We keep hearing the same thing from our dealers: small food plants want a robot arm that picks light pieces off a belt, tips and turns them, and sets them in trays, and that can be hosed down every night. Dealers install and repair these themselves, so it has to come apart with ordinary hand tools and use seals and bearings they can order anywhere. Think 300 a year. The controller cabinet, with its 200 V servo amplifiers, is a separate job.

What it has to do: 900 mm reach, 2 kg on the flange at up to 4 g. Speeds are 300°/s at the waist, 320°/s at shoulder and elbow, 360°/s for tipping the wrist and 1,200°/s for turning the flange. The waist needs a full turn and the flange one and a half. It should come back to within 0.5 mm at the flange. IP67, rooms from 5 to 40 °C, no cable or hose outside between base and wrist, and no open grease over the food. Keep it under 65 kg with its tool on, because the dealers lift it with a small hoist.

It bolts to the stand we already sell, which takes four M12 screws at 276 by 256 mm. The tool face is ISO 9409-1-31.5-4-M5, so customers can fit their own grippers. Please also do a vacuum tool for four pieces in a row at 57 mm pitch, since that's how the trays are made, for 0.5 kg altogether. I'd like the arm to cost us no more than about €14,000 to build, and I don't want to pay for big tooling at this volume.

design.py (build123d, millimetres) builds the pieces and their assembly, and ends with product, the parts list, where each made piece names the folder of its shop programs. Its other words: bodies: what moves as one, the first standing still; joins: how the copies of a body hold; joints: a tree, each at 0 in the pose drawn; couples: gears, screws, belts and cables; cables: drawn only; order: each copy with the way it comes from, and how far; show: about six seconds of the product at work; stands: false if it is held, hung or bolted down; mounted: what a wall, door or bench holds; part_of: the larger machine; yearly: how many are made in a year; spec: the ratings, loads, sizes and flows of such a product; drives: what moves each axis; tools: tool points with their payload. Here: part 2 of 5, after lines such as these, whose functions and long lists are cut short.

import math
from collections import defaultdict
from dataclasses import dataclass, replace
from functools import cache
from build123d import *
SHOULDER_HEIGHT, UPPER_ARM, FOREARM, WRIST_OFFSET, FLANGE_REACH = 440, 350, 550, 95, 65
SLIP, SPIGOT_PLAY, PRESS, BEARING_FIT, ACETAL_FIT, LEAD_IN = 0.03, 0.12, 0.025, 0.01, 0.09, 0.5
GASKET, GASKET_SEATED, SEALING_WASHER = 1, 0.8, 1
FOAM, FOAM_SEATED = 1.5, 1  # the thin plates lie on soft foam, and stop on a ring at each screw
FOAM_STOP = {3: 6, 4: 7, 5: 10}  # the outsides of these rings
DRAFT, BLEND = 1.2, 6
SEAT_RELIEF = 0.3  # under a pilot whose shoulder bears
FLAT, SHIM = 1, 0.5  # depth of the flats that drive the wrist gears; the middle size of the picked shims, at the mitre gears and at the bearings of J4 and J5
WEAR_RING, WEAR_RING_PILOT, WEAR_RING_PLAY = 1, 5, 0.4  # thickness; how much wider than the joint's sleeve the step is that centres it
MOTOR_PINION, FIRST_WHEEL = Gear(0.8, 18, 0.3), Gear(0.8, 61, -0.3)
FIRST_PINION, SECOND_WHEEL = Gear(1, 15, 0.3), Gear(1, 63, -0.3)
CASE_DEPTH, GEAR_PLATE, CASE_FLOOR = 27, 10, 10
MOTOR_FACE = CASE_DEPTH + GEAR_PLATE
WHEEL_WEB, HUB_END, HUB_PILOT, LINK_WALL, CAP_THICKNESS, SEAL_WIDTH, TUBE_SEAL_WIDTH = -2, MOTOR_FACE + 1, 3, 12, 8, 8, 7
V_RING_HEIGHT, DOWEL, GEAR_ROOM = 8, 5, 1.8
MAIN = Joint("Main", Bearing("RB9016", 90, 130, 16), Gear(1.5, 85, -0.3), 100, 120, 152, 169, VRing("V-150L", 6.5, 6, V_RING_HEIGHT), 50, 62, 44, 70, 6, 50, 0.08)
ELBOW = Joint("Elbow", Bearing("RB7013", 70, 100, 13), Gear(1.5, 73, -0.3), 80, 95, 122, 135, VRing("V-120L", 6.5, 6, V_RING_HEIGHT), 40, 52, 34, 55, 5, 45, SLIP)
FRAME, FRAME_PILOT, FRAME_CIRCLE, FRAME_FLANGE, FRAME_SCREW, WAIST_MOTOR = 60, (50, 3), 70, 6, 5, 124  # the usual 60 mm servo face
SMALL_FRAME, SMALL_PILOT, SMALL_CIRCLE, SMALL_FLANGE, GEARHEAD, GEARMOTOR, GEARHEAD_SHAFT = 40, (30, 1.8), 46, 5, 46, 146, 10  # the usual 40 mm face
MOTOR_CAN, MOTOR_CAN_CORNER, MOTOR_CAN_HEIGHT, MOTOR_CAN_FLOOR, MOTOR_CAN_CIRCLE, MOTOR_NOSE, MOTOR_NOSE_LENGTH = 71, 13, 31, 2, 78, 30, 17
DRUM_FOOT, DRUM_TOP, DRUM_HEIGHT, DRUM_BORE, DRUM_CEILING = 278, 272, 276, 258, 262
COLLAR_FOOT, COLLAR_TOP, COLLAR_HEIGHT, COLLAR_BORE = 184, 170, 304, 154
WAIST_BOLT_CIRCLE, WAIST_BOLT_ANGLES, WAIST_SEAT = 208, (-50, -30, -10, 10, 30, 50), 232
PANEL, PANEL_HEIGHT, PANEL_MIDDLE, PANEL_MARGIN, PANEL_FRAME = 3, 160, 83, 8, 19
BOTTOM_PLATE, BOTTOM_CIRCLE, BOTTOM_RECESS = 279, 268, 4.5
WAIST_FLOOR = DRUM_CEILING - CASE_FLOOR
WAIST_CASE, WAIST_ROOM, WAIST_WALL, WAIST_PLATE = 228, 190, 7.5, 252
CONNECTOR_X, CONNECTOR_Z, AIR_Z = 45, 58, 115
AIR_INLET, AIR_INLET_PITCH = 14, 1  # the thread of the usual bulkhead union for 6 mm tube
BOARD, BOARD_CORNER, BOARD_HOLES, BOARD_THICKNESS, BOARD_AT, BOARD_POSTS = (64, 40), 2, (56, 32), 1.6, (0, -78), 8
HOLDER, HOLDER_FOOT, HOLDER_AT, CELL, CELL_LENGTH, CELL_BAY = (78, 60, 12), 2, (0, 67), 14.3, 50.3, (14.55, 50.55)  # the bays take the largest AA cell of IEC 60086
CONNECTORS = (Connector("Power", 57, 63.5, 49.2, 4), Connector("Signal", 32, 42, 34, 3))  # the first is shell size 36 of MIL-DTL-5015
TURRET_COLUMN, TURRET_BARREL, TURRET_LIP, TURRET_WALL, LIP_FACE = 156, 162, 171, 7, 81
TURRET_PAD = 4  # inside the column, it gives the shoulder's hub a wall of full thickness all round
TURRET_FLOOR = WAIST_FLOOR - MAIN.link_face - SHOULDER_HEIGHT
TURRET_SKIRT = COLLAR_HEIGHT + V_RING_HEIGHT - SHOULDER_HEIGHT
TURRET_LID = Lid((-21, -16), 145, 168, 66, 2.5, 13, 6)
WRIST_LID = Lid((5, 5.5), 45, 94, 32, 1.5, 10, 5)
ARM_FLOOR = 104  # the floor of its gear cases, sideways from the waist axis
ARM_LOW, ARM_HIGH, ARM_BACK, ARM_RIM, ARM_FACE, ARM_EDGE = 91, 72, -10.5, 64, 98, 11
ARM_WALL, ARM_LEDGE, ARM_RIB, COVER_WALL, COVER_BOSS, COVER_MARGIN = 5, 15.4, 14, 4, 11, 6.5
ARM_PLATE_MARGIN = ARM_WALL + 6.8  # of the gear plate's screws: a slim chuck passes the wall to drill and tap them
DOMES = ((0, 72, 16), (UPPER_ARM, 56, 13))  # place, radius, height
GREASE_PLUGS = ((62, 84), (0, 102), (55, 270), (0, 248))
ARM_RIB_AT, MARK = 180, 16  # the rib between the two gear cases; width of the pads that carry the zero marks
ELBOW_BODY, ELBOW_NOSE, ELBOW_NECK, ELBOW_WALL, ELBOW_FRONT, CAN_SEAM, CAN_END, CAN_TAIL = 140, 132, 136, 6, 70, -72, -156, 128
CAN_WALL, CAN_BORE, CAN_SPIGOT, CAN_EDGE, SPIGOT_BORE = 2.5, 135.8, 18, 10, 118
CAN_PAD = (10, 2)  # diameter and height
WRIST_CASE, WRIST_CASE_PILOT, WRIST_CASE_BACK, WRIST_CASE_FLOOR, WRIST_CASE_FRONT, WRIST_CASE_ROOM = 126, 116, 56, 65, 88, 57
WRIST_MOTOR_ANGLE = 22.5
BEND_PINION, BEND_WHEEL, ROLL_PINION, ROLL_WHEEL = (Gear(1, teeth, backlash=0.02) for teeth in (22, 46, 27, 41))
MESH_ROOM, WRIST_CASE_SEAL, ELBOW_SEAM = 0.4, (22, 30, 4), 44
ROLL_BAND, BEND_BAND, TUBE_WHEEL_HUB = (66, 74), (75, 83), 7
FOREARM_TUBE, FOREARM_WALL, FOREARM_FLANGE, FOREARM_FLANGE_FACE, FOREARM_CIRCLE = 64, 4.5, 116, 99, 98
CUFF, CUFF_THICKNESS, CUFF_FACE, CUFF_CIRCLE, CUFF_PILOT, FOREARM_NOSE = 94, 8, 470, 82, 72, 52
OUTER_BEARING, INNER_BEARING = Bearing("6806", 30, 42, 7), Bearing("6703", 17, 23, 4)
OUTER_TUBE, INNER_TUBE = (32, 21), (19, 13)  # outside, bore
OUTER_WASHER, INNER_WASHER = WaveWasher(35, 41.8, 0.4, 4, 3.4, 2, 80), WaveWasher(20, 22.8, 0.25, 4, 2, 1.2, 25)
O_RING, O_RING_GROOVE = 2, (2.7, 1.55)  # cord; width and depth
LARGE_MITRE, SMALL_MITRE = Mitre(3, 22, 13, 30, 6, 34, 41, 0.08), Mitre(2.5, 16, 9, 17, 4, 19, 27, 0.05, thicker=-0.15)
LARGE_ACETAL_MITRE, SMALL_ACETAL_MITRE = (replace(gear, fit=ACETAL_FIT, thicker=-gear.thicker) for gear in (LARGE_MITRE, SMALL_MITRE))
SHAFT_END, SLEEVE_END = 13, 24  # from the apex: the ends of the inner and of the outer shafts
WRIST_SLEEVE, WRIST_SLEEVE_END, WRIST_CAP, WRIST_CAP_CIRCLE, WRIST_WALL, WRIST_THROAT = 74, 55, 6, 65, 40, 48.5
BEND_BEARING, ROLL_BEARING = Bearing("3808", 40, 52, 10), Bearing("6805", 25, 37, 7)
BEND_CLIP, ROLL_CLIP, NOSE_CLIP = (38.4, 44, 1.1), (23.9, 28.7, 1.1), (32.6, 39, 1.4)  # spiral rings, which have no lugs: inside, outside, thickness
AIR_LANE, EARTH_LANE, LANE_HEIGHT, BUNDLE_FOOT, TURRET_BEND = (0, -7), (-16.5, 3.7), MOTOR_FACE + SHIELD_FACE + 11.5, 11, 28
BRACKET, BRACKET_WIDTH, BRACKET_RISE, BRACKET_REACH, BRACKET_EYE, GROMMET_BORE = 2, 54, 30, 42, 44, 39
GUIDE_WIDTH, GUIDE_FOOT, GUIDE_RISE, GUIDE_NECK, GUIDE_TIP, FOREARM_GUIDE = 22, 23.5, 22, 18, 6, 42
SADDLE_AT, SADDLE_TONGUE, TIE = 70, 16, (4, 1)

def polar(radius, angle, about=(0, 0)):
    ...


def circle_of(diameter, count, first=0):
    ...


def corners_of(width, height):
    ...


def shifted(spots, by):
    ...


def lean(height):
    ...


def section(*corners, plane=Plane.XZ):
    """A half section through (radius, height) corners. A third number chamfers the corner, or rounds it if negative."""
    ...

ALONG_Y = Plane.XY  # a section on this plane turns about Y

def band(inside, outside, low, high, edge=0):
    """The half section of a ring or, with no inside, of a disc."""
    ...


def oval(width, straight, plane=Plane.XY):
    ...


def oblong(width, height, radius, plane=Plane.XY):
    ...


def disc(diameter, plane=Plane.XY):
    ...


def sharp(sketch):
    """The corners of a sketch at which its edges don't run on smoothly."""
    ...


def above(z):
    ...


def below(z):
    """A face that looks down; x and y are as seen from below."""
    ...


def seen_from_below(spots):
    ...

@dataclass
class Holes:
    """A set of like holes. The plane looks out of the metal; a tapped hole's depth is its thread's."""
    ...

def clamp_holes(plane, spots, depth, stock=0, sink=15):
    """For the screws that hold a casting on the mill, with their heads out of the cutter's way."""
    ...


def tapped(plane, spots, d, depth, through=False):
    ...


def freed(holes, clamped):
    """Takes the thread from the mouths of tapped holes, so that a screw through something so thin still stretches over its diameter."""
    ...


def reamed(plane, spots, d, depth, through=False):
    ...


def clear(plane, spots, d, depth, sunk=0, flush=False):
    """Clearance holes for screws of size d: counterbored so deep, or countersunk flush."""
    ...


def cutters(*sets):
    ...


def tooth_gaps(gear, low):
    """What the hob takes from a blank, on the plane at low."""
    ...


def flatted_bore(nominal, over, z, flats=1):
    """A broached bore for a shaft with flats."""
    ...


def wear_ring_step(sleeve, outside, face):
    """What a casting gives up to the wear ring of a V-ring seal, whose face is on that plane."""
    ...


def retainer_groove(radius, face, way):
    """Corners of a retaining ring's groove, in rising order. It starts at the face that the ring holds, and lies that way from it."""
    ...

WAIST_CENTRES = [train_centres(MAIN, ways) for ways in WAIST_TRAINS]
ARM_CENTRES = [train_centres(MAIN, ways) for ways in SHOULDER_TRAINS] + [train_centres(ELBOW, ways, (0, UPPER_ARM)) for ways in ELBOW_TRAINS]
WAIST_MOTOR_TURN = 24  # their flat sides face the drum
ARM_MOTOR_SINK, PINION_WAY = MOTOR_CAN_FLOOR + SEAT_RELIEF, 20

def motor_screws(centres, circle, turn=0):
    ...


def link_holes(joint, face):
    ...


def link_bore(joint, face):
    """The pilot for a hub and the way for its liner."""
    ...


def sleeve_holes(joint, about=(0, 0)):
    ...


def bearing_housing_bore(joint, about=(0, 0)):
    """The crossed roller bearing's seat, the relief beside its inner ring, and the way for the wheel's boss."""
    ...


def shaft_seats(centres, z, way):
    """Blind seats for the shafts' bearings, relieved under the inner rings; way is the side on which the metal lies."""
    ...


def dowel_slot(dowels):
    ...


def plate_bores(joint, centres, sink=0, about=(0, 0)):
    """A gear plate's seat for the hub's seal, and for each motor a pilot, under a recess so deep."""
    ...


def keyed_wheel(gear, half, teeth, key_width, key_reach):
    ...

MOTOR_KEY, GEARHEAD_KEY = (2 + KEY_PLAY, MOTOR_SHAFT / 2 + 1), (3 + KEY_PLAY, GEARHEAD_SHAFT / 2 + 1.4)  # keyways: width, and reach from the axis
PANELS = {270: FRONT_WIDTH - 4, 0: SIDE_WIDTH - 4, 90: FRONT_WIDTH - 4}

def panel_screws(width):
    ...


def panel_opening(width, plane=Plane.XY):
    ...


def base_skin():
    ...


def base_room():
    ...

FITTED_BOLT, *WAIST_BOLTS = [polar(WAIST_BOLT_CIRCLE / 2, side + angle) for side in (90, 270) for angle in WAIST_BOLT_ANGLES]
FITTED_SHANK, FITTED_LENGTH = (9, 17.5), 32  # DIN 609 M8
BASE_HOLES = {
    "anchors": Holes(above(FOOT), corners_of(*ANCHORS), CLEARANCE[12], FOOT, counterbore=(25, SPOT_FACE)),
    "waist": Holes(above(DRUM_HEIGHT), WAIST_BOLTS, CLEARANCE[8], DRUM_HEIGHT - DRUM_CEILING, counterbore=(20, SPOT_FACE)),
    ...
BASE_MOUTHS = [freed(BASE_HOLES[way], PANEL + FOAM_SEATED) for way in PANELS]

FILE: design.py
def make_base():
    with BuildPart() as piece:
        add(base_skin())
        add(base_room(), mode=Mode.SUBTRACT)
        revolve(band(0, COLLAR_BORE, DRUM_CEILING, COLLAR_HEIGHT), mode=Mode.SUBTRACT)
        add(wear_ring_step(MAIN.sleeve, COLLAR_TOP, above(COLLAR_HEIGHT)), mode=Mode.SUBTRACT)
        revolve(band(0, BOTTOM_PLATE + 1, 0, BOTTOM_RECESS), mode=Mode.SUBTRACT)
        for holes in (BASE_HOLES.values(), BASE_MOUTHS):
            add(cutters(*holes), mode=Mode.SUBTRACT)
    return piece.part


def flat_piece(outline, thickness, *holes, opening=None):
    with BuildPart() as piece:
        extrude(outline, thickness)
        if opening:
            extrude(opening, thickness, mode=Mode.SUBTRACT)
        add(cutters(*holes), mode=Mode.SUBTRACT)
    return piece.part


def wear_ring(sleeve, outside):
    """Bonded to a casting, as the track of a V-ring's lip."""
    return flat_piece(disc(outside), WEAR_RING, opening=disc(sleeve + WEAR_RING_PILOT + WEAR_RING_PLAY))


def make_main_wear_ring():
    return wear_ring(MAIN.sleeve, COLLAR_TOP)


def panel_holes(width, thickness=PANEL):
    return clear(above(thickness), panel_screws(width), 5, thickness)


def make_front_plate():
    return flat_piece(oblong(PANELS[270], PANEL_HEIGHT, 4), PANEL, panel_holes(PANELS[270]))


def make_side_plate():
    return flat_piece(oblong(PANELS[0], PANEL_HEIGHT, 4), PANEL, panel_holes(PANELS[0]))


CONNECTOR_SPOTS = [(side * CONNECTOR_X, CONNECTOR_Z - PANEL_MIDDLE) for side in (-1, 1)]
CONNECTOR_PLATE_HOLES = {
    **{kind.name: Holes(above(PANEL), [spot], kind.shell + 0.5, PANEL) for kind, spot in zip(CONNECTORS, CONNECTOR_SPOTS)},
    **{f"{kind.name} screws": tapped(above(PANEL), shifted(corners_of(kind.holes, kind.holes), spot), kind.screw, PANEL, True) for kind, spot in zip(CONNECTORS, CONNECTOR_SPOTS)},
    "air": Holes(above(PANEL), [(x, AIR_Z - PANEL_MIDDLE) for x in (0, CONNECTOR_X)], AIR_INLET + 0.5, PANEL),
    "earth": tapped(above(PANEL), [(-CONNECTOR_X, AIR_Z - PANEL_MIDDLE)], 5, PANEL, True),
}


def make_connector_plate():
    return flat_piece(oblong(PANELS[90], PANEL_HEIGHT, 4), PANEL, panel_holes(PANELS[90]), *CONNECTOR_PLATE_HOLES.values())


def foam_gasket(outline, screws, size, opening):
    """Its holes grip the shim rings on which the plate stops."""
    return flat_piece(outline, FOAM, Holes(above(FOAM), screws, FOAM_STOP[size] - 0.2, FOAM), opening=opening)


def panel_gasket(width):
    return foam_gasket(oblong(width, PANEL_HEIGHT, 4), panel_screws(width), 5, panel_opening(width))


def make_front_gasket():
    return panel_gasket(PANELS[270])


def socket_piece(kind, thickness, opening=None):
    return flat_piece(oblong(kind.flange, kind.flange, 4), thickness, clear(above(thickness), corners_of(kind.holes, kind.holes), kind.screw, thickness), opening=opening)


def make_power_gasket():
    return socket_piece(CONNECTORS[0], GASKET, disc(CONNECTORS[0].shell + 0.5))


def make_socket_gasket():
    return socket_piece(CONNECTORS[1], GASKET, disc(CONNECTORS[1].shell + 0.5))


def make_side_gasket():
    return panel_gasket(PANELS[0])


BOTTOM_PLATE_HOLES = clear(above(PANEL), BASE_HOLES["bottom"].spots, 4, PANEL, flush=True)


def make_bottom_plate():
    return flat_piece(disc(BOTTOM_PLATE), PANEL, BOTTOM_PLATE_HOLES)


def make_bottom_gasket():
    return foam_gasket(disc(BOTTOM_PLATE), BASE_HOLES["bottom"].spots, 4, disc(DRUM_BORE))


def waist_outline(diameter, wall, z=0):
    """A circle with bays for the wheels of both trains."""
    with BuildSketch(above(z)) as outline:
        Circle(diameter / 2)
        for second, first, motor in WAIST_CENTRES:
            for spot, radius in ((second, SECOND_WHEEL.tip), (first, FIRST_WHEEL.tip), (motor, PINION_WAY / 2 + 1)):
                with Locations(spot):
                    Circle(radius + GEAR_ROOM + wall)
        fillet(sharp(outline.sketch_local), 5)
    return outline.sketch


WAIST_PLATE_SCREWS = [polar(WAIST_BOLT_CIRCLE / 2, side + angle) for side in (0, 180) for angle in (60, 80, 100, 120)] + [polar(108, side - 37) for side in (0, 180)]
WAIST_DOWELS = [polar(WAIST_BOLT_CIRCLE / 2, side) for side in (90, 270)]
WAIST_CASE_HOLES = {
    "bolts": tapped(below(-CASE_FLOOR), WAIST_BOLTS, 8, 15),
    "fitted thread": tapped(below(-CASE_FLOOR), [FITTED_BOLT], 8, 21),
    "fitted shank": reamed(below(-CASE_FLOOR), [FITTED_BOLT], FITTED_SHANK[0], 5),
    "cap": sleeve_holes(MAIN),
    "plate": tapped(above(CASE_DEPTH), WAIST_PLATE_SCREWS, 4, 8.5),
    "dowels": reamed(above(CASE_DEPTH), WAIST_DOWELS, DOWEL, 8),
}
WAIST_CLAMPS = [polar(WAIST_BOLT_CIRCLE / 2 + 1.5, side + angle) for side in (0, 180) for angle in (50, 110)]
WAIST_CLAMP_HOLES = [*clamp_holes(above(CASE_DEPTH), WAIST_CLAMPS, CASE_DEPTH, sink=14), *clamp_holes(below(-CASE_FLOOR), seen_from_below(WAIST_CLAMPS), CASE_FLOOR, sink=14)]


@cache
def waist_case_skin():
    with BuildPart() as skin:
        extrude(waist_outline(WAIST_CASE, WAIST_WALL, -CASE_FLOOR), CASE_FLOOR + CASE_DEPTH)
        revolve(section((0, MAIN.sleeve_end), ((COLLAR_BORE - SPIGOT_PLAY) / 2, MAIN.sleeve_end, LEAD_IN), ((COLLAR_BORE - SPIGOT_PLAY) / 2, -CASE_FLOOR), (0, -CASE_FLOOR)))
    return skin.part


def make_waist_case():
    with BuildPart() as piece:
        add(waist_case_skin())
        extrude(waist_outline(WAIST_ROOM, 0), CASE_DEPTH, mode=Mode.SUBTRACT)
        add([bearing_housing_bore(MAIN), *shaft_seats(WAIST_CENTRES, 0, -1)], mode=Mode.SUBTRACT)
        for holes in (*WAIST_CASE_HOLES.values(), *WAIST_CLAMP_HOLES):
            add(holes.cutters(), mode=Mode.SUBTRACT)
    return piece.part


BRACKET_SCREWS = [(side * 14, -BRACKET_REACH - 11) for side in (-1, 1)]
WAIST_BRACKET_TURN = 65


def turned(spots, angle):
    return [tuple(Vector(spot).rotate(Axis.Z, angle))[:2] for spot in spots]


HOLDER_SCREWS = [(side * (HOLDER[0] / 2 - 4.5), 0) for side in (-1, 1)]
WAIST_PLATE_HOLES = {
    "screws": clear(above(MOTOR_FACE), WAIST_PLATE_SCREWS, 4, GEAR_PLATE),
    "dowel": reamed(above(MOTOR_FACE), WAIST_DOWELS[:1], DOWEL, GEAR_PLATE, True),
    "motors": tapped(above(MOTOR_FACE), motor_screws(WAIST_CENTRES, FRAME_CIRCLE, WAIST_MOTOR_TURN), FRAME_SCREW, GEAR_PLATE, True),
    "bracket": tapped(above(MOTOR_FACE), turned(BRACKET_SCREWS, WAIST_BRACKET_TURN), 4, GEAR_PLATE, True),
    "board": tapped(above(MOTOR_FACE), shifted(corners_of(*BOARD_HOLES), BOARD_AT), 3, GEAR_PLATE, True),
    "holder": tapped(above(MOTOR_FACE), shifted(HOLDER_SCREWS, HOLDER_AT), 3, GEAR_PLATE, True),
    "grease": tapped(above(MOTOR_FACE), [polar(86, side - 52) for side in (0, 180)], 6, GEAR_PLATE, True),
    # Rods in these carry the plate in, and screws in them jack it off its bearings and dowels.
    "jacks": tapped(above(MOTOR_FACE), circle_of(WAIST_BOLT_CIRCLE, 2, 70) + circle_of(WAIST_BOLT_CIRCLE, 2, 130), 6, GEAR_PLATE, True),
}
WAIST_PLATE_MOUTHS = [freed(WAIST_PLATE_HOLES["bracket"], BRACKET), freed(WAIST_PLATE_HOLES["holder"], HOLDER_FOOT)]


def make_waist_plate():
    with BuildPart() as piece:
        extrude(disc(WAIST_PLATE, above(CASE_DEPTH)), GEAR_PLATE)
        add([*plate_bores(MAIN, WAIST_CENTRES), *shaft_seats(WAIST_CENTRES, CASE_DEPTH, 1)], mode=Mode.SUBTRACT)
        add(cutters(*WAIST_PLATE_HOLES.values()), mode=Mode.SUBTRACT)
        add(cutters(*WAIST_PLATE_MOUTHS), mode=Mode.SUBTRACT)
        extrude(dowel_slot(WAIST_DOWELS), GEAR_PLATE, mode=Mode.SUBTRACT)
    return piece.part


def make_backup_board():
    return flat_piece(oblong(*BOARD, BOARD_CORNER), BOARD_THICKNESS, Holes(above(BOARD_THICKNESS), corners_of(*BOARD_HOLES), 3.2, BOARD_THICKNESS))


BRACKET_FOOT, SADDLE_FOOT, SADDLE_RISE = 19, 15, LANE_HEIGHT - BUNDLE_FOOT - MOTOR_FACE
GUIDE_SCREWS, SADDLE_SCREWS = ([(side * 7, 3.5 - foot) for side in (-1, 1)] for foot in (GUIDE_FOOT, SADDLE_FOOT))
GUIDE_HOLES, SADDLE_HOLES = (clear(above(BRACKET), spots, 3, BRACKET) for spots in (GUIDE_SCREWS, SADDLE_SCREWS))


def make_cable_bracket():  # keeps the harness on the waist axis, and lets it twist
    t, heel = BRACKET, -BRACKET_REACH
    with BuildPart() as piece:
        extrude(section((heel - BRACKET_FOOT, 0), (heel + t, 0, -2 * t), (heel + t, BRACKET_RISE - t, -t), (BRACKET_WIDTH / 2, BRACKET_RISE - t), (BRACKET_WIDTH / 2, BRACKET_RISE),
                        (heel, BRACKET_RISE, -2 * t), (heel, t, -t), (heel - BRACKET_FOOT, t), plane=Plane.YZ), BRACKET_WIDTH / 2, both=True)
        add(cutters(Holes(above(BRACKET_RISE), [(0, 0)], BRACKET_EYE, t), clear(above(t), BRACKET_SCREWS, 4, t)), mode=Mode.SUBTRACT)
    return piece.part


def tie_notches(plane):
    """They leave a neck, round which a cable tie can't slip."""
    with BuildSketch(plane) as notches:
        with Locations(*circle_of(GUIDE_WIDTH, 2)):
            Rectangle(GUIDE_WIDTH - GUIDE_NECK, TIE[0] + 1)
    return notches.sketch


def make_cable_guide():  # the harness is tied to it in the turret and in the rear can
    t, top = BRACKET, GUIDE_RISE + GUIDE_TIP
    with BuildPart() as piece:
        extrude(section((-GUIDE_FOOT, 0), (t, 0, -2 * t), (t, top), (0, top), (0, t, -t), (-GUIDE_FOOT, t), plane=Plane.YZ), GUIDE_WIDTH / 2, both=True)
        extrude(tie_notches(Plane.XZ.shift_origin((0, 0, GUIDE_RISE))), -t, mode=Mode.SUBTRACT)
        add(cutters(GUIDE_HOLES), mode=Mode.SUBTRACT)
    return piece.part


def make_cable_saddle():  # the harness is tied to it in the upper arm
    t, tip = BRACKET, SADDLE_TONGUE + GUIDE_TIP
    with BuildPart() as piece:
        extrude(section((-SADDLE_FOOT, 0), (t, 0, -2 * t), (t, SADDLE_RISE - t, -t), (tip, SADDLE_RISE - t), (tip, SADDLE_RISE), (0, SADDLE_RISE, -2 * t), (0, t, -t), (-SADDLE_FOOT, t), plane=Plane.YZ),
                GUIDE_WIDTH / 2, both=True)
        extrude(tie_notches(Plane((0, SADDLE_TONGUE, SADDLE_RISE))), -t, mode=Mode.SUBTRACT)
        add(cutters(SADDLE_HOLES), mode=Mode.SUBTRACT)
    return piece.part


def spots_on(place, spots, plane=Plane.XY):
    """Where spots of a placed piece lie on a plane."""
    return [tuple(plane.to_local_coords((place * Pos(*spot)).position))[:2] for spot in spots]


# ================================================================ turret
ARM_SIDE = Plane((0, ARM_FLOOR, 0), x_dir=(-1, 0, 0), z_dir=(0, 1, 0))  # a shoulder or elbow gear case, seen from its link

WAIST_SIDE = below(WAIST_FLOOR - SHOULDER_HEIGHT)
TURRET_BOTTOM, TURRET_SIDE, ELBOW_SIDE = WAIST_SIDE.offset(MAIN.link_face), ARM_SIDE.offset(MAIN.link_face), ARM_SIDE.offset(ELBOW.link_face)
LIP = ARM_SIDE.offset(LIP_FACE - ARM_FLOOR)  # where the outer seals of shoulder and elbow run


def lid_screws(lid, angles):
    """On the rim's middle line, at these angles from the middle of each round end."""
    return [polar(lid.width / 2 - lid.margin, end * 90 + angle, (0, end * lid.straight / 2)) for end in (1, -1) for angle in angles]


TURRET_SCREWS, WRIST_SCREWS = lid_screws(TURRET_LID, (-90, -30, 30, 90)), lid_screws(WRIST_LID, (-38, 38)) + [(side * (WRIST_LID.width / 2 - WRIST_LID.margin), 0) for side in (-1, 1)]


def rim_boss(lid, depth, blend):
    """The raised rim under a lid, which runs out into the barrels."""
    with BuildPart() as boss:
        loft([oval(lid.width - 2 * inset, lid.straight, lid.seat.offset(-down)) for inset, down in ((0, 0), (0, depth), (0.45 * blend, depth + blend))], ruled=True)
    return boss.part


def knee(column, barrel, foot, side, blend):
    """A column that rises into a slightly larger barrel along y, blended where they meet. side: where the barrel ends."""
    with BuildPart() as both:
        extrude(disc(column), foot)
        extrude(disc(barrel, Plane.XZ), barrel, both=True)
        fillet(both.edges().filter_by(GeomType.BSPLINE), blend)
        for end in (side, -math.copysign(column / 2 + 0.5, side)):
            split(bisect_by=Plane((0, end, 0), z_dir=(0, end, 0)), keep=Keep.BOTTOM)
    return both.part


def mark_pad(y0, y1, z0, z1, width=MARK):
    """A block for a zero mark, with draft to both sides of x = 0."""
    with BuildPart() as pad:
        with BuildSketch(Plane.YZ):
            with Locations(((y0 + y1) / 2, (z0 + z1) / 2)):
                RectangleRounded(y1 - y0, z1 - z0, 2)
        extrude(amount=width / 2, both=True, taper=2)
    return pad.part


def lid_opening(lid, plane=Plane.XY):
    return oval(lid.width - 2 * lid.rim, lid.straight, plane)


@cache
def turret_skin():
    column, barrel, lip = TURRET_COLUMN / 2, TURRET_BARREL / 2, TURRET_LIP / 2
    with BuildPart() as skin:
        add(knee(TURRET_COLUMN, TURRET_BARREL, TURRET_SKIRT, LIP_FACE, BLEND))
        revolve(section((0, TURRET_FLOOR), (MAIN.sleeve / 2, TURRET_FLOOR), (MAIN.sleeve / 2, TURRET_SKIRT), (lip, TURRET_SKIRT), (lip, TURRET_SKIRT + 3.5),
                        (column, TURRET_SKIRT + 8, -9), (column, TURRET_SKIRT + 20), (0, TURRET_SKIRT + 20)))
        revolve(section((0, LIP_FACE - 20), (barrel, LIP_FACE - 20), (barrel, LIP_FACE - 12, -12), (lip, LIP_FACE - 4), (lip, LIP_FACE), (0, LIP_FACE), plane=ALONG_Y), Axis.Y)
        split(bisect_by=TURRET_LID.seat, keep=Keep.BOTTOM)
        add(rim_boss(TURRET_LID, 8, 26))
        add(mark_pad(LIP_FACE - 16, LIP_FACE - 2, barrel - 3, lip + 3))
    return skin.part


@cache
def turret_room():
    column, barrel = MAIN.sleeve / 2 - TURRET_WALL, TURRET_BARREL / 2 - TURRET_WALL
    floor, wall = TURRET_FLOOR + LINK_WALL, TURRET_SIDE.origin.Y - LINK_WALL
    with BuildPart() as room:
        revolve(section((0, floor), (column, floor, -4), (column, 0), (0, 0)))
        split(bisect_by=Plane.XZ.offset(-wall - TURRET_PAD), keep=Keep.TOP)
        extrude(disc(2 * barrel, TURRET_SIDE.offset(-LINK_WALL)), TURRET_PAD, taper=-45, mode=Mode.SUBTRACT)
        revolve(section((0, -column), (barrel, -column), (barrel, wall, -4), (0, wall), plane=ALONG_Y), Axis.Y)
        split(bisect_by=TURRET_LID.seat.offset(-13), keep=Keep.BOTTOM)
        extrude(lid_opening(TURRET_LID, TURRET_LID.seat), -14)
    return room.part


TURRET_EARTH, TURRET_GUIDE = (50, 0), Pos(0, -BUNDLE_FOOT - BRACKET, TURRET_FLOOR + LINK_WALL)
TURRET_HOLES = {
    "waist": link_holes(MAIN, TURRET_BOTTOM),
    "floor": [tapped(above(TURRET_FLOOR + LINK_WALL), spots, size, 7.2) for spots, size in ((spots_on(TURRET_GUIDE, GUIDE_SCREWS), 3), ([TURRET_EARTH], 4))],
    "shoulder": link_holes(MAIN, TURRET_SIDE),
    "cover": [tapped(TURRET_LID.seat, TURRET_SCREWS, 4, 8)],
}


def make_turret():
    with BuildPart() as piece:
        add(turret_skin())
        add(turret_room(), mode=Mode.SUBTRACT)
        extrude(disc(MAIN.sleeve + 3, TURRET_SIDE), LIP_FACE, mode=Mode.SUBTRACT)
        add([link_bore(MAIN, TURRET_BOTTOM), link_bore(MAIN, TURRET_SIDE), wear_ring_step(MAIN.sleeve, TURRET_LIP, LIP)], mode=Mode.SUBTRACT)
        add(cutters(*sum(TURRET_HOLES.values(), [])), mode=Mode.SUBTRACT)
    return piece.part


def make_turret_cover():
    return flat_piece(oval(TURRET_LID.width, TURRET_LID.straight), TURRET_LID.thickness, clear(above(TURRET_LID.thickness), TURRET_SCREWS, 4, TURRET_LID.thickness))


def make_turret_gasket():
    return foam_gasket(oval(TURRET_LID.width, TURRET_LID.straight), TURRET_SCREWS, 4, lid_opening(TURRET_LID))


# ================================================================ upper arm
ARM_TAPER = math.degrees(math.asin((ARM_LOW - ARM_HIGH) / UPPER_ARM))
ARM_JOINTS = ((MAIN, (0, 0)), (ELBOW, (0, UPPER_ARM)))


def arm_outline(inset, z=0):
    low, high = ([polar(radius - inset, angle, (0, y)) for angle in angles] for radius, y, angles in
                 ((ARM_LOW, 0, (180 - ARM_TAPER, 270, ARM_TAPER)), (ARM_HIGH, UPPER_ARM, (ARM_TAPER, 90, 180 - ARM_TAPER))))
    with BuildSketch(above(z)) as outline:
        with BuildLine():
            ThreePointArc(*low)
            Line(low[2], high[0])
            ThreePointArc(*high)
            Line(high[2], low[0])
        make_face()
    return outline.sketch


def on_arm_edge(inset, low=(), sides=(), high=()):
    """Mirrored places inside the outline: at angles round its lower and upper end, and at heights along its sides."""
    slant = math.radians(ARM_TAPER)
    right = [polar(ARM_LOW - inset, a) for a in low] + [((ARM_LOW - inset - y * math.sin(slant)) / math.cos(slant), y) for y in sides] + [polar(ARM_HIGH - inset, a, (0, UPPER_ARM)) for a in high]
    return right + [(-x, y) for x, y in right if x > 1]


COVER_SCREWS = on_arm_edge(COVER_MARGIN, low=(-55, 0), sides=(UPPER_ARM / 2,), high=(6, 90))
ARM_PLATE_SCREWS = on_arm_edge(ARM_PLATE_MARGIN, low=(-90, -28), sides=(30, 88, 270, 330), high=(48,))
ARM_PLATE_JACKS = on_arm_edge(ARM_PLATE_MARGIN, sides=(59,), high=(28,))  # screws in these lift the plate off its bearings and dowels
ARM_DOWELS = [(side * 39, ARM_RIB_AT) for side in (-1, 1)]
ARM_RIB_SCREWS = [(x, ARM_RIB_AT) for x in (-58, -20, 20, 58)]


def between_bosses(inset, z, room=0):
    """The arm's outline, less the bosses of the cover's screws."""
    with BuildSketch(above(z)) as outline:
        add(arm_outline(inset))
        with Locations(*COVER_SCREWS):
            Circle(COVER_BOSS / 2 + room, mode=Mode.SUBTRACT)
        fillet(sharp(outline.sketch_local), 6.5 - room)
    return outline.sketch


def gear_rooms(z=0, inset=0):
    """The two grease-filled cases, with a rib between them."""
    with BuildSketch(above(z)) as rooms:
        add(arm_outline(ARM_LEDGE + inset))
        for second, first, _ in ARM_CENTRES[2:]:
            for spot, gear in ((second, SECOND_WHEEL), (first, FIRST_WHEEL)):
                with Locations(spot):
                    Circle(gear.tip + GEAR_ROOM - 0.6 - inset)
        with Locations((0, ARM_RIB_AT)):
            Rectangle(2 * ARM_LOW, ARM_RIB + 2 * inset, mode=Mode.SUBTRACT)
        fillet(sharp(rooms.sketch_local), 9)
    return rooms.sketch


def on_neck(edge):
    """An edge that runs round the foot of the shoulder's or the elbow's boss."""
    return any(all(abs(math.dist(tuple(edge @ t)[:2], spot) - joint.lip / 2 - 0.5) < 0.5 for t in (0.2, 0.8)) for joint, spot in ARM_JOINTS) and abs((edge % 0.5).Z) < 0.5


@cache
def upper_arm_skin():
    with BuildPart() as skin:
        loft([arm_outline(lean(ARM_RIM - ARM_BACK), ARM_BACK), arm_outline(0, ARM_RIM)], ruled=True)
        fillet(skin.edges().group_by(Axis.Z)[0], ARM_EDGE)
        for joint, spot in ARM_JOINTS:
            neck, shoulder = joint.lip / 2, LIP_FACE + V_RING_HEIGHT - ARM_FLOOR
            with BuildPart(mode=Mode.PRIVATE) as boss:
                revolve(section((0, joint.sleeve_end), (joint.sleeve / 2, joint.sleeve_end), (joint.sleeve / 2, shoulder), (neck, shoulder), (neck + 1, ARM_BACK + 9), (0, ARM_BACK + 9)))
            with Locations(spot):
                add(boss.part)
        fillet([e for e in skin.edges() if ARM_BACK - 0.1 < e.center().Z < ARM_BACK + 8 and on_neck(e)], BLEND / 2)
        with BuildSketch(below(ARM_BACK + 1)):  # the pad that carries the shoulder's zero mark
            with Locations((0, -MAIN.lip / 2 - 3)):
                RectangleRounded(MARK, 14, 2)
        extrude(amount=4.5, taper=5)
    return skin.part


@cache
def upper_arm_dry_room():
    with BuildPart() as room:
        extrude(between_bosses(ARM_WALL, CASE_DEPTH), ARM_RIM - CASE_DEPTH)
    return room.part


ARM_HOLES = {
    "cover": tapped(above(ARM_RIM), COVER_SCREWS, 4, 12.5),
    "plate": tapped(above(CASE_DEPTH), ARM_PLATE_SCREWS + ARM_RIB_SCREWS, 4, 8.5),
    "dowels": reamed(above(CASE_DEPTH), ARM_DOWELS, DOWEL, 8),
    "grease": Holes(below(ARM_BACK), seen_from_below(GREASE_PLUGS), 6, -ARM_BACK, "tapped"),
    **{joint.name: sleeve_holes(joint, spot) for joint, spot in ARM_JOINTS},
}


def make_upper_arm():
    with BuildPart() as piece:
        add(upper_arm_skin())
        add(upper_arm_dry_room(), mode=Mode.SUBTRACT)
        extrude(gear_rooms(), CASE_DEPTH, mode=Mode.SUBTRACT)
        add([*(bearing_housing_bore(*joint) for joint in ARM_JOINTS), *shaft_seats(ARM_CENTRES, 0, -1)], mode=Mode.SUBTRACT)
        add(cutters(*ARM_HOLES.values()), mode=Mode.SUBTRACT)
    return piece.part


SADDLE = Pos(0, SADDLE_AT, MOTOR_FACE) * Rot(0, 0, 180)
ARM_PLATE_HOLES = {
    "screws": clear(above(MOTOR_FACE), ARM_HOLES["plate"].spots, 4, GEAR_PLATE),
    "dowel": reamed(above(MOTOR_FACE), ARM_DOWELS[:1], DOWEL, GEAR_PLATE, True),
    "motors": tapped(above(MOTOR_FACE), motor_screws(ARM_CENTRES, MOTOR_CAN_CIRCLE), 4, GEAR_PLATE, True),
    "saddle": tapped(above(MOTOR_FACE), spots_on(SADDLE, SADDLE_SCREWS), 3, GEAR_PLATE, True),
    "jacks": tapped(above(MOTOR_FACE), ARM_PLATE_JACKS, 5, GEAR_PLATE, True),
}
ARM_PLATE_MOUTHS = freed(ARM_PLATE_HOLES["saddle"], BRACKET)


def arm_plate_outline(z=CASE_DEPTH):
    return between_bosses(ARM_WALL + 0.8, z, 0.8)


def make_arm_plate():
    with BuildPart() as piece:
        extrude(arm_plate_outline(), GEAR_PLATE)
        add([*plate_bores(MAIN, ARM_CENTRES[:2], ARM_MOTOR_SINK), *plate_bores(ELBOW, ARM_CENTRES[2:], ARM_MOTOR_SINK, (0, UPPER_ARM))], mode=Mode.SUBTRACT)
        add(shaft_seats(ARM_CENTRES, CASE_DEPTH, 1), mode=Mode.SUBTRACT)
        add(cutters(*ARM_PLATE_HOLES.values()), mode=Mode.SUBTRACT)
        add(cutters(ARM_PLATE_MOUTHS), mode=Mode.SUBTRACT)
        extrude(dowel_slot(ARM_DOWELS), GEAR_PLATE, mode=Mode.SUBTRACT)
    return piece.part


COVER_RIM = ARM_RIM + GASKET_SEATED


def dome(radius, height, base):
    with BuildSketch(Plane.XZ) as half:
        with BuildLine():
            crown = (radius**2 + height**2) / (2 * height)
            RadiusArc((0, base + height), (radius, base), crown)
            Polyline((radius, base), (radius, base - 1), (0, base - 1), (0, base + height))
        make_face()
    with BuildPart() as cap:
        revolve(half.sketch)
    return cap.part


@cache
def arm_cover_skin():
    with BuildPart() as skin:
        loft([arm_outline(0, COVER_RIM), arm_outline(lean(ARM_FACE - COVER_RIM), ARM_FACE)], ruled=True)
        fillet(skin.edges().group_by(Axis.Z)[-1], 2.5)
        for y, radius, height in DOMES:
            add(dome(radius, height, ARM_FACE).moved(Pos(0, y)))
        fillet([wire.edge() for wire in skin.faces().filter_by(Plane.XY).sort_by(Axis.Z)[-1].inner_wires()], 2 * BLEND)
    return skin.part


@cache
def arm_cover_room():
    with BuildPart() as room:
        extrude(between_bosses(COVER_WALL + 0.5, COVER_RIM), ARM_FACE - COVER_WALL - COVER_RIM)
        fillet(room.edges().group_by(Axis.Z)[-1], 3)
        for y, radius, height in DOMES:
            add(dome(radius - 2, height - 0.5, ARM_FACE - COVER_WALL).moved(Pos(0, y)))
    return room.part


COVER_HOLES = clear(above(ARM_FACE), COVER_SCREWS, 4, ARM_FACE - COVER_RIM)


def make_arm_cover():
    with BuildPart() as piece:
        add(arm_cover_skin())
        add(arm_cover_room(), mode=Mode.SUBTRACT)
        add(cutters(COVER_HOLES), mode=Mode.SUBTRACT)
    return piece.part


def make_arm_gasket():
    return flat_piece(arm_outline(0), GASKET, clear(above(GASKET), COVER_SCREWS, 4, GASKET), opening=between_bosses(ARM_WALL, 0))


# ================================================================ elbow and forearm
CAN_RING, CAN_SCREWS_AT = CAN_SEAM - 14, CAN_SEAM - 6
WRIST_MOTORS = circle_of(2 * (ROLL_PINION.pitch + ROLL_WHEEL.pitch), 2, WRIST_MOTOR_ANGLE)
WRIST_CASE_SCREWS = circle_of(FOREARM_CIRCLE - 4, 4, WRIST_MOTOR_ANGLE + 45)
WRIST_CASE_DOWEL, FOREARM_DOWEL = ([polar(FOREARM_CIRCLE / 2 - 2, WRIST_MOTOR_ANGLE + angle)] for angle in (90, 270))
CUFF_DOWEL, CAN_RIM = [polar(CUFF_CIRCLE / 2, 30)], below(CAN_SEAM - CAN_SPIGOT)
CAN_GUIDE = Rot(0, 0, WRIST_MOTOR_ANGLE) * Location(CAN_RIM) * Pos(0, -FOREARM_GUIDE)
ELBOW_BULKHEAD, ELBOW_RECESS = WRIST_CASE_BACK - 12, WRIST_CASE_BACK - SEAT_RELIEF  # the wrist case bears on the housing's front alone
CAN_PLANES = [Plane((0, 0, CAN_SCREWS_AT), z_dir=polar(1, angle)) for angle in (30, 90, 150)]


def groove(diameter, middle):
    """For an O-ring in a spigot."""
    width, depth = O_RING_GROOVE
    return band(diameter - 2 * depth, diameter + 2, middle - width / 2, middle + width / 2)


@cache
def elbow_skin():
    body, spigot, end = ELBOW_BODY / 2, CAN_BORE / 2 - 0.1, CAN_SEAM - CAN_SPIGOT
    with BuildPart() as skin:
        revolve(section((0, end), (spigot, end, LEAD_IN), (spigot, CAN_SEAM), (body, CAN_SEAM), (body, 48, -40), (ELBOW_NOSE / 2, ELBOW_FRONT), (0, ELBOW_FRONT)))
        revolve(section((0, 0), (ELBOW_NECK / 2, 0), (ELBOW_NECK / 2, LIP_FACE), (0, LIP_FACE), plane=ALONG_Y), Axis.Y)
        fillet(skin.edges().filter_by(GeomType.BSPLINE), BLEND / 3)
        add(mark_pad(body - 12, LIP_FACE - 2, ELBOW_FRONT - 12, ELBOW_FRONT - 0.3, 2 * MARK))
        seam = section((body + 1, ELBOW_SEAM - 1.8), (body + 1, ELBOW_SEAM + 1.8), (body - 0.8, ELBOW_SEAM))
        revolve(seam.rotate(Axis.Z, 145), revolution_arc=250, mode=Mode.SUBTRACT)
    return skin.part


def motor_slot(z):
    with BuildSketch(above(z)) as slot:
        RectangleRounded(WRIST_CASE_PILOT - 3, SMALL_FRAME + 6, 14, rotation=WRIST_MOTOR_ANGLE)
        with Locations(*WRIST_MOTORS):
            RectangleRounded(SMALL_FRAME + 4, SMALL_FRAME + 4, 8, rotation=WRIST_MOTOR_ANGLE)
    return slot.sketch


@cache
def elbow_room():
    bore, end = ELBOW_BODY / 2 - ELBOW_WALL, CAN_SEAM - CAN_SPIGOT
    with BuildPart() as room:
        revolve(section((0, end), (SPIGOT_BORE / 2, end), (SPIGOT_BORE / 2, CAN_SEAM + 2), (bore, CAN_SEAM + 14), (bore, ELBOW_BULKHEAD, -5), (0, ELBOW_BULKHEAD)))
        extrude(disc(ELBOW_NECK - 2, ELBOW_SIDE.offset(-LINK_WALL)), LINK_WALL, mode=Mode.SUBTRACT)
        extrude(motor_slot(ELBOW_BULKHEAD), WRIST_CASE_BACK - ELBOW_BULKHEAD)
        for plane in CAN_PLANES:  # pads behind the can's screws keep their holes blind
            extrude(disc(CAN_PAD[0], plane.offset(SPIGOT_BORE / 2 - CAN_PAD[1])), 2 * CAN_PAD[1], taper=-20, mode=Mode.SUBTRACT)
    return room.part


ELBOW_HOLES = {
    "hub": link_holes(ELBOW, ELBOW_SIDE),
    "case": [tapped(above(ELBOW_RECESS), WRIST_CASE_SCREWS, 5, ELBOW_RECESS - ELBOW_BULKHEAD, True), reamed(above(ELBOW_RECESS), WRIST_CASE_DOWEL, DOWEL, 6)],
    "guide": [tapped(CAN_RIM, spots_on(CAN_GUIDE, GUIDE_SCREWS, CAN_RIM), 3, 7)],
    "can": [tapped(plane.offset(CAN_BORE / 2), [(0, 0)], 3, 6.8) for plane in CAN_PLANES],
}
ELBOW_MOUTHS = {"guide": [freed(holes, BRACKET) for holes in ELBOW_HOLES["guide"]], "can": [freed(holes, math.floor((ELBOW_BODY - CAN_BORE) / 2)) for holes in ELBOW_HOLES["can"]]}


def make_elbow_housing():
    with BuildPart() as piece:
        add(elbow_skin())
        add(elbow_room(), mode=Mode.SUBTRACT)
        extrude(disc(ELBOW.sleeve + 3, ELBOW_SIDE), LIP_FACE, mode=Mode.SUBTRACT)
        revolve(section((0, ELBOW_RECESS), (WRIST_CASE_PILOT / 2, ELBOW_RECESS), (WRIST_CASE_PILOT / 2, ELBOW_FRONT - 1), (WRIST_CASE_PILOT / 2 + 1, ELBOW_FRONT), (0, ELBOW_FRONT)), mode=Mode.SUBTRACT)
        revolve(groove(CAN_BORE, CAN_RING), mode=Mode.SUBTRACT)
        add([link_bore(ELBOW, ELBOW_SIDE), wear_ring_step(ELBOW.sleeve, ELBOW_NECK, LIP)], mode=Mode.SUBTRACT)
        for holes in (ELBOW_HOLES, ELBOW_MOUTHS):
            add(cutters(*sum(holes.values(), [])), mode=Mode.SUBTRACT)
    return piece.part


def make_elbow_wear_ring():
    return wear_ring(ELBOW.sleeve, ELBOW_NECK)


def can_wall(inset):
    """Corners of the can's outside, or of its inside."""
    return [(0, CAN_END + inset), (CAN_TAIL / 2 - inset, CAN_END + inset, inset - CAN_EDGE), (ELBOW_BODY / 2 - inset, CAN_SEAM - CAN_SPIGOT - 8, inset - 100), (ELBOW_BODY / 2 - inset, CAN_SEAM)]


CAN_HOLES = [clear(plane.offset(ELBOW_BODY / 2), [(0, 0)], 3, CAN_WALL + 1) for plane in CAN_PLANES]


def can_section():
    """Its mouth is bored for the spigot and the O-ring."""
    floor = CAN_SEAM - CAN_SPIGOT - 1
    return section(*can_wall(0), (CAN_BORE / 2, CAN_SEAM, 0.8), (CAN_BORE / 2, floor), (ELBOW_BODY / 2 - CAN_WALL, floor), *can_wall(CAN_WALL)[-2::-1])


def make_rear_can():
    with BuildPart() as piece:
        revolve(can_section())
        add(cutters(*CAN_HOLES), mode=Mode.SUBTRACT)
    return piece.part


FOREARM_SCREWS = circle_of(FOREARM_CIRCLE, 8)
FACE_RING = 108
WRIST_CASE_HOLES = {
    "motors": tapped(below(WRIST_CASE_BACK), seen_from_below([polar(SMALL_CIRCLE / 2, WRIST_MOTOR_ANGLE + 45 + 90 * k, motor) for motor in WRIST_MOTORS for k in range(4)]), 4, WRIST_CASE_FLOOR - WRIST_CASE_BACK + 2),
    "dowel": reamed(below(WRIST_CASE_BACK), seen_from_below(WRIST_CASE_DOWEL), DOWEL, 7),
    "screws": clear(above(WRIST_CASE_FRONT), WRIST_CASE_SCREWS, 5, WRIST_CASE_FRONT - WRIST_CASE_BACK, sunk=8),
    "forearm": tapped(above(WRIST_CASE_FRONT), FOREARM_SCREWS, 6, 13.5),
    "forearm dowel": reamed(above(WRIST_CASE_FRONT), FOREARM_DOWEL, DOWEL, 7),
}
# One to fill and one to drain, each with a flush plug
WRIST_GREASE = [tapped(Plane((0, 0, sum(BEND_BAND) / 2), z_dir=polar(1, WRIST_MOTOR_ANGLE + side)).offset(WRIST_CASE / 2), [(0, 0)], 6, 14, True) for side in (0, 180)]
WRIST_CASE_RING = (WRIST_CASE_BACK + ELBOW_FRONT) / 2 - 0.5


def wrist_case_section():
    way, seal, pilot, room = WRIST_CASE_SEAL[0] / 2 + 1, WRIST_CASE_SEAL[1] / 2, (WRIST_CASE_PILOT - SPIGOT_PLAY) / 2, WRIST_CASE_ROOM / 2
    (width, depth), seat = O_RING_GROOVE, WRIST_CASE_FLOOR - WRIST_CASE_SEAL[2]
    return section((way, WRIST_CASE_BACK), (pilot, WRIST_CASE_BACK, LEAD_IN), *((pilot - depth * deep, WRIST_CASE_RING + side * width / 2) for deep, side in ((0, -1), (1, -1), (1, 1), (0, 1))),
                   (pilot, ELBOW_FRONT), (WRIST_CASE / 2, ELBOW_FRONT), (WRIST_CASE / 2, WRIST_CASE_FRONT, -3), (room, WRIST_CASE_FRONT, LEAD_IN), (room, WRIST_CASE_FLOOR),
                   (seal, WRIST_CASE_FLOOR, LEAD_IN), (seal, seat), (way, seat))


PINION_ROOM = 2 * ROLL_PINION.tip + 3
FACE_GROOVE = (FACE_RING - 0.4, FACE_RING - 0.4 + 2 * O_RING_GROOVE[0], WRIST_CASE_FRONT - O_RING_GROOVE[1], WRIST_CASE_FRONT)


def make_wrist_case():
    with BuildPart() as piece:
        revolve(wrist_case_section())
        with BuildSketch(above(WRIST_CASE_FLOOR)):
            with Locations(*WRIST_MOTORS):
                Circle(PINION_ROOM / 2)
        extrude(amount=WRIST_CASE_FRONT - WRIST_CASE_FLOOR, mode=Mode.SUBTRACT)
        revolve(band(*FACE_GROOVE), mode=Mode.SUBTRACT)
        add(cutters(Holes(above(WRIST_CASE_FLOOR), WRIST_MOTORS, SMALL_PILOT[0] + MESH_ROOM, WRIST_CASE_FLOOR - WRIST_CASE_BACK), *WRIST_CASE_HOLES.values(), *WRIST_GREASE), mode=Mode.SUBTRACT)
    return piece.part


FOREARM_REAR, FOREARM_FRONT = WRIST_CASE_FRONT - 3, FOREARM - LARGE_MITRE.mounting
REAR_BEARING_AT, FRONT_BEARING_AT = BEND_BAND[1] + TUBE_WHEEL_HUB + 1, FOREARM_FRONT - OUTER_BEARING.width
REAR_SEAT_FLOOR = REAR_BEARING_AT + OUTER_BEARING.width + OUTER_WASHER.fitted
CUFF_BACK, CUFF_RING, FOREARM_SHOULDER = CUFF_FACE - CUFF_THICKNESS, CUFF_FACE + 5, 37
FOREARM_HOLES = {
    "elbow": clear(above(FOREARM_FLANGE_FACE), FOREARM_SCREWS, 6, FOREARM_FLANGE_FACE - WRIST_CASE_FRONT),
    "elbow dowel": reamed(below(WRIST_CASE_FRONT), seen_from_below(FOREARM_DOWEL), DOWEL, 6),
    "wrist": clear(above(CUFF_FACE), circle_of(CUFF_CIRCLE, 6), 4, CUFF_THICKNESS),
    "wrist dowel": reamed(above(CUFF_FACE), CUFF_DOWEL, DOWEL, 4.5),
}


def forearm_outside():
    tube, pilot, cuff_pilot = FOREARM_TUBE / 2, (WRIST_CASE_ROOM - SLIP) / 2, (CUFF_PILOT - SLIP) / 2
    return [(pilot, FOREARM_REAR, LEAD_IN), (pilot, WRIST_CASE_FRONT), (FOREARM_FLANGE / 2, WRIST_CASE_FRONT), (FOREARM_FLANGE / 2, FOREARM_FLANGE_FACE, -2),
            (tube + 5, FOREARM_FLANGE_FACE, -5), (tube, FOREARM_FLANGE_FACE + 28, -80), (tube, CUFF_BACK - 32, -80), (tube + 2, CUFF_BACK, -3), (CUFF / 2, CUFF_BACK, -2), (CUFF / 2, CUFF_FACE),
            (cuff_pilot, CUFF_FACE), (cuff_pilot, CUFF_FACE + 10, LEAD_IN), (FOREARM_NOSE / 2 + 3, CUFF_FACE + 10), (FOREARM_NOSE / 2, FOREARM_FRONT)]


def forearm_inside():
    """Between the two bearings' shoulders, from the wrist back."""
    bore, shoulder, rear = FOREARM_TUBE / 2 - FOREARM_WALL, FOREARM_SHOULDER / 2, REAR_BEARING_AT + OUTER_BEARING.width
    return [(shoulder, FRONT_BEARING_AT - 4), (shoulder + 3, CUFF_FACE + 8), (bore, CUFF_BACK - 4), (bore, rear + 18), (shoulder, rear + 4)]


def forearm_section():
    seat, sliding, shoulder = (OUTER_BEARING.outside - BEARING_FIT) / 2, (OUTER_BEARING.outside + SLIP) / 2, FOREARM_SHOULDER / 2
    return section(*forearm_outside(), (seat, FOREARM_FRONT, LEAD_IN), (seat, FRONT_BEARING_AT), (shoulder, FRONT_BEARING_AT), *forearm_inside(),
                   (shoulder, REAR_SEAT_FLOOR), (sliding, REAR_SEAT_FLOOR), (sliding, FOREARM_REAR, LEAD_IN)) - groove(CUFF_PILOT, CUFF_RING)


def make_forearm():
    with BuildPart() as piece:
        revolve(forearm_section())
        add(cutters(*FOREARM_HOLES.values()), mode=Mode.SUBTRACT)
    return piece.part


# ================================================================ wrist drive
def mitre_levels(gear):
    """Radius plus height on the toe and heel cones; heights of the retaining ring's face and of the back face."""
    heel = gear.module * gear.teeth
    toe = heel - gear.face * math.sqrt(2)
    return toe, heel, round(toe * (0.5 + 1.1 / gear.teeth), 1), heel / 2 + 1.2 * gear.module


LARGE_FRONT, SMALL_FRONT = (mitre_levels(gear)[2] for gear in (LARGE_MITRE, SMALL_MITRE))
OUTER_ENDS, INNER_FRONT_AT = (BEND_BAND[0], FOREARM - SLEEVE_END), FOREARM - SMALL_MITRE.mounting - INNER_BEARING.width
BEND_WHEEL_BACK, ROLL_WHEEL_BACK = BEND_BAND[0] + 2.5, ROLL_BAND[0] - TUBE_WHEEL_HUB  # the faces that their retaining rings hold
INNER_ENDS, INNER_SEAT_FLOOR = (ROLL_WHEEL_BACK - 2.5, FOREARM - SHAFT_END), OUTER_ENDS[0] + INNER_BEARING.width + INNER_WASHER.fitted
OUTER_FLATS = ((OUTER_ENDS[0], REAR_BEARING_AT), (FOREARM_FRONT, OUTER_ENDS[1]))
INNER_FLATS = ((INNER_ENDS[0], OUTER_ENDS[0]), (FOREARM - SMALL_MITRE.mounting, INNER_ENDS[1]))
CROSS_ENDS = (SHAFT_END, WRIST_OFFSET - SHAFT_END)
CROSS_FLATS = ((CROSS_ENDS[0], SMALL_MITRE.mounting), (WRIST_OFFSET - SMALL_MITRE.mounting, CROSS_ENDS[1]))


def outer_tube_section():
    (outside, bore), seat, inner, (low, high) = OUTER_TUBE, (OUTER_BEARING.bore + BEARING_FIT) / 2, INNER_BEARING, OUTER_ENDS
    rear, housing, sliding = REAR_BEARING_AT + OUTER_BEARING.width, (inner.outside - BEARING_FIT) / 2, (inner.outside + SLIP) / 2
    return section((sliding, low, 0.3), (seat, low, LEAD_IN), *retainer_groove(seat, BEND_WHEEL_BACK, -1), (seat, rear), (outside / 2, rear), (outside / 2, FRONT_BEARING_AT), (seat, FRONT_BEARING_AT),
                   *retainer_groove(seat, FOREARM - LARGE_FRONT, 1), (seat, high, LEAD_IN), (housing, high, 0.3), (housing, INNER_FRONT_AT), (bore / 2, INNER_FRONT_AT),
                   (bore / 2, INNER_SEAT_FLOOR), (sliding, INNER_SEAT_FLOOR))

def inner_shaft_section(ends, shoulders, held):
    """A mitre gear sits on the upper end. held: the face of the gear on the lower end that its ring holds."""
    (outside, bore), seat, stub = INNER_TUBE, (INNER_BEARING.bore + BEARING_FIT) / 2, SMALL_FRONT - SHAFT_END
    return section((bore / 2, ends[0], 0.3), (seat, ends[0], LEAD_IN), *retainer_groove(seat, held, -1), (seat, shoulders[0]), (outside / 2, shoulders[0]), (outside / 2, shoulders[1]),
                   (seat, shoulders[1]), *retainer_groove(seat, ends[1] - stub, 1), (seat, ends[1], LEAD_IN), (bore / 2, ends[1], 0.3))


def inner_tube_section():
    return inner_shaft_section(INNER_ENDS, (OUTER_ENDS[0] + INNER_BEARING.width, INNER_FRONT_AT), ROLL_WHEEL_BACK)


def cross_shaft_section():
    return inner_shaft_section(CROSS_ENDS, (CROSS_FLATS[0][1] + INNER_BEARING.width, CROSS_FLATS[1][0] - INNER_BEARING.width), SMALL_FRONT)


def across_flats(gear, z=0):
    """The polygon of the flats that drive a gear."""
    with BuildSketch(above(z)) as outline:
        RegularPolygon(gear.bore / 2 - FLAT, gear.flats, major_radius=False, rotation=180 / gear.flats)
    return outline.sketch


def flatted(half, gear, flats, *holes):
    with BuildPart() as piece:
        revolve(half)
        for low, high in flats:
            with BuildSketch(above(low)):
                Circle(gear.bore / 2 + 4 * FLAT)
                add(across_flats(gear), mode=Mode.SUBTRACT)
            extrude(amount=high - low, mode=Mode.SUBTRACT)
        if holes:
            add(cutters(*holes), mode=Mode.SUBTRACT)
    return piece.part


def make_outer_tube():
    return flatted(outer_tube_section(), LARGE_MITRE, OUTER_FLATS)


def make_inner_tube():
    return flatted(inner_tube_section(), SMALL_MITRE, INNER_FLATS)


def make_cross_shaft():
    return flatted(cross_shaft_section(), SMALL_MITRE, CROSS_FLATS)


BEND_WHEEL_HUB, BEND_WHEEL_RECESS, PINION_HUB = 40, 36, 18


def bend_wheel_section():
    pilot, (low, high), hub, ring = OUTER_BEARING.bore / 2 - FLAT - 0.25, BEND_BAND, BEND_WHEEL_HUB / 2, OUTER_BEARING.bore / 2 + 1.8
    return section((pilot, BEND_WHEEL_BACK), (BEND_WHEEL_RECESS / 2, BEND_WHEEL_BACK), (BEND_WHEEL_RECESS / 2, low), (BEND_WHEEL.tip, low), (BEND_WHEEL.tip, high), (hub, high),
                   (hub, REAR_BEARING_AT - 1), (ring, REAR_BEARING_AT - 1), (ring, REAR_BEARING_AT), (pilot, REAR_BEARING_AT, FLAT + 0.6))


def roll_wheel_section():
    """The seal of the wrist case runs on its hub."""
    pilot, (low, high), hub, ring = INNER_BEARING.bore / 2 - FLAT - 0.25, ROLL_BAND, WRIST_CASE_SEAL[0] / 2, SMALL_MITRE.hub / 2
    return section((pilot, ROLL_WHEEL_BACK), (hub, ROLL_WHEEL_BACK, 0.8), (hub, low), (ROLL_WHEEL.tip, low), (ROLL_WHEEL.tip, high), (ring, high), (ring, OUTER_ENDS[0]),
                   (pilot, OUTER_ENDS[0], FLAT + 0.6))


def tube_wheel(gear, half, teeth, mitre_gear):
    """It is pressed onto the same flats as the mitre gear at its tube's other end."""
    with BuildPart() as piece:
        revolve(half)
        extrude(mitre_bore(mitre_gear, INNER_ENDS[0]), REAR_BEARING_AT - INNER_ENDS[0], mode=Mode.SUBTRACT)
        extrude(tooth_gaps(gear, teeth[0]), teeth[1] - teeth[0], mode=Mode.SUBTRACT)
    return piece.part


def make_bend_wheel():
    return tube_wheel(BEND_WHEEL, bend_wheel_section(), BEND_BAND, LARGE_MITRE)


def make_roll_wheel():
    return tube_wheel(ROLL_WHEEL, roll_wheel_section(), ROLL_BAND, SMALL_MITRE)


def roll_pinion_section():
    bore, hub, (low, high) = GEARHEAD_SHAFT / 2, PINION_HUB / 2, ROLL_BAND
    return section((bore, low, 0.3), (ROLL_PINION.tip, low), (ROLL_PINION.tip, high), (hub, high), (hub, BEND_BAND[1], LEAD_IN), (bore, BEND_BAND[1], 0.3))


def make_roll_pinion():
    return keyed_wheel(ROLL_PINION, roll_pinion_section(), ROLL_BAND, *GEARHEAD_KEY)


def bend_pinion_section():
    bore, hub, (low, high) = GEARHEAD_SHAFT / 2, PINION_HUB / 2, BEND_BAND
    return section((bore, ROLL_BAND[0], 0.3), (hub, ROLL_BAND[0], LEAD_IN), (hub, low), (BEND_PINION.tip, low), (BEND_PINION.tip, high), (bore, high, 0.3))


def make_bend_pinion():
    return keyed_wheel(BEND_PINION, bend_pinion_section(), BEND_BAND, *GEARHEAD_KEY)


@cache
def mitre_cone(gear, near, far):
    """Spherical involute teeth that run to the apex, between two heights; the first points along +x."""
    pitch, distance = math.pi / 4, gear.module * gear.teeth / math.sqrt(2)
    base = math.asin(math.sin(pitch) * math.cos(math.radians(20)))
    tip, root = pitch + math.atan(gear.module / distance), pitch - math.atan(1.25 * gear.module / distance)
    unwound = lambda cone: math.acos(min(math.cos(cone) / math.cos(base), 1)) / math.sin(base) - math.acos(min(math.tan(base) / math.tan(cone), 1))
    thickness = gear.module * (math.pi / 2 + gear.thicker) - gear.backlash / 2
    half = lambda cone: math.degrees(thickness / (gear.module * gear.teeth) + unwound(pitch) - unwound(cone))
    start, foot, step = base + 0.002, root + 0.22 * gear.module / distance, 360 / gear.teeth
    cones = [start + (tip - start) * share for share in (0, 0.12, 0.35, 0.65, 1)]

    def outline(z):
        spot, edges = lambda cone, angle: Vector(*polar(z * math.tan(cone), angle), z), []
        for k in range(gear.teeth):
            rising, falling = ([spot(cone, k * step + side * half(cone)) for cone in cones] for side in (-1, 1))
            before, after, following = (spot(foot, turn * step + side * half(start)) for turn, side in ((k, -1), (k, 1), (k + 1, -1)))
            edges += [Edge.make_line(before, rising[0]), Edge.make_spline(rising), Edge.make_line(rising[-1], falling[-1]), Edge.make_spline(falling[::-1]),
                      Edge.make_line(falling[0], after), Edge.make_three_point_arc(after, spot(root, (k + 0.5) * step), following)]
        return Wire(edges)

    return Solid.make_loft([outline(near), outline(far)], ruled=True)


def mitre_section(gear, over=0):
    """The blank, out to the cone of the teeth's tips or so many degrees over it."""
    (toe, heel, held, back), pilot, hub = mitre_levels(gear), gear.bore / 2 - FLAT - 0.25, gear.hub / 2 + 1.5
    front, share = held + SHIM, 1 / (1 + 1 / math.tan(math.radians(45 + over) + math.atan(math.sqrt(2) / gear.teeth)))
    return section((pilot, front), (toe - front, front), (share * toe, (1 - share) * toe), (share * heel, (1 - share) * heel), (heel - back, back), (hub, back),
                   (hub, gear.end - 1), (gear.hub / 2, gear.end), (gear.bore / 2 + 0.3, gear.end), (pilot, gear.end - FLAT - 0.55))


def mitre_bore(gear, z):
    return flatted_bore(gear.bore, BEARING_FIT - gear.fit, z, gear.flats)


@cache
def mitre(gear):
    with BuildPart() as piece:
        revolve(mitre_section(gear, 4))
        add(mitre_cone(gear, 0.3 * mitre_levels(gear)[0], gear.mounting + 1), mode=Mode.INTERSECT)
        extrude(mitre_bore(gear, 0), gear.mounting, mode=Mode.SUBTRACT)
    return piece.part


def make_large_steel_mitre():
    return mitre(LARGE_MITRE)


def make_large_acetal_mitre():
    return mitre(LARGE_ACETAL_MITRE)


def make_small_steel_mitre():
    return mitre(SMALL_MITRE)


def make_small_acetal_mitre():
    return mitre(SMALL_ACETAL_MITRE)


# ================================================================ wrist
WRIST_FOOT = CUFF_FACE - FOREARM
WRIST_SIDE = Plane.XZ  # its normal runs out along J4, toward the head
BEND_BEARING_AT = WRIST_SLEEVE_END - 1 - BEND_BEARING.width
BEND_CLIP_AT = BEND_BEARING_AT - SHIM - BEND_CLIP[2]
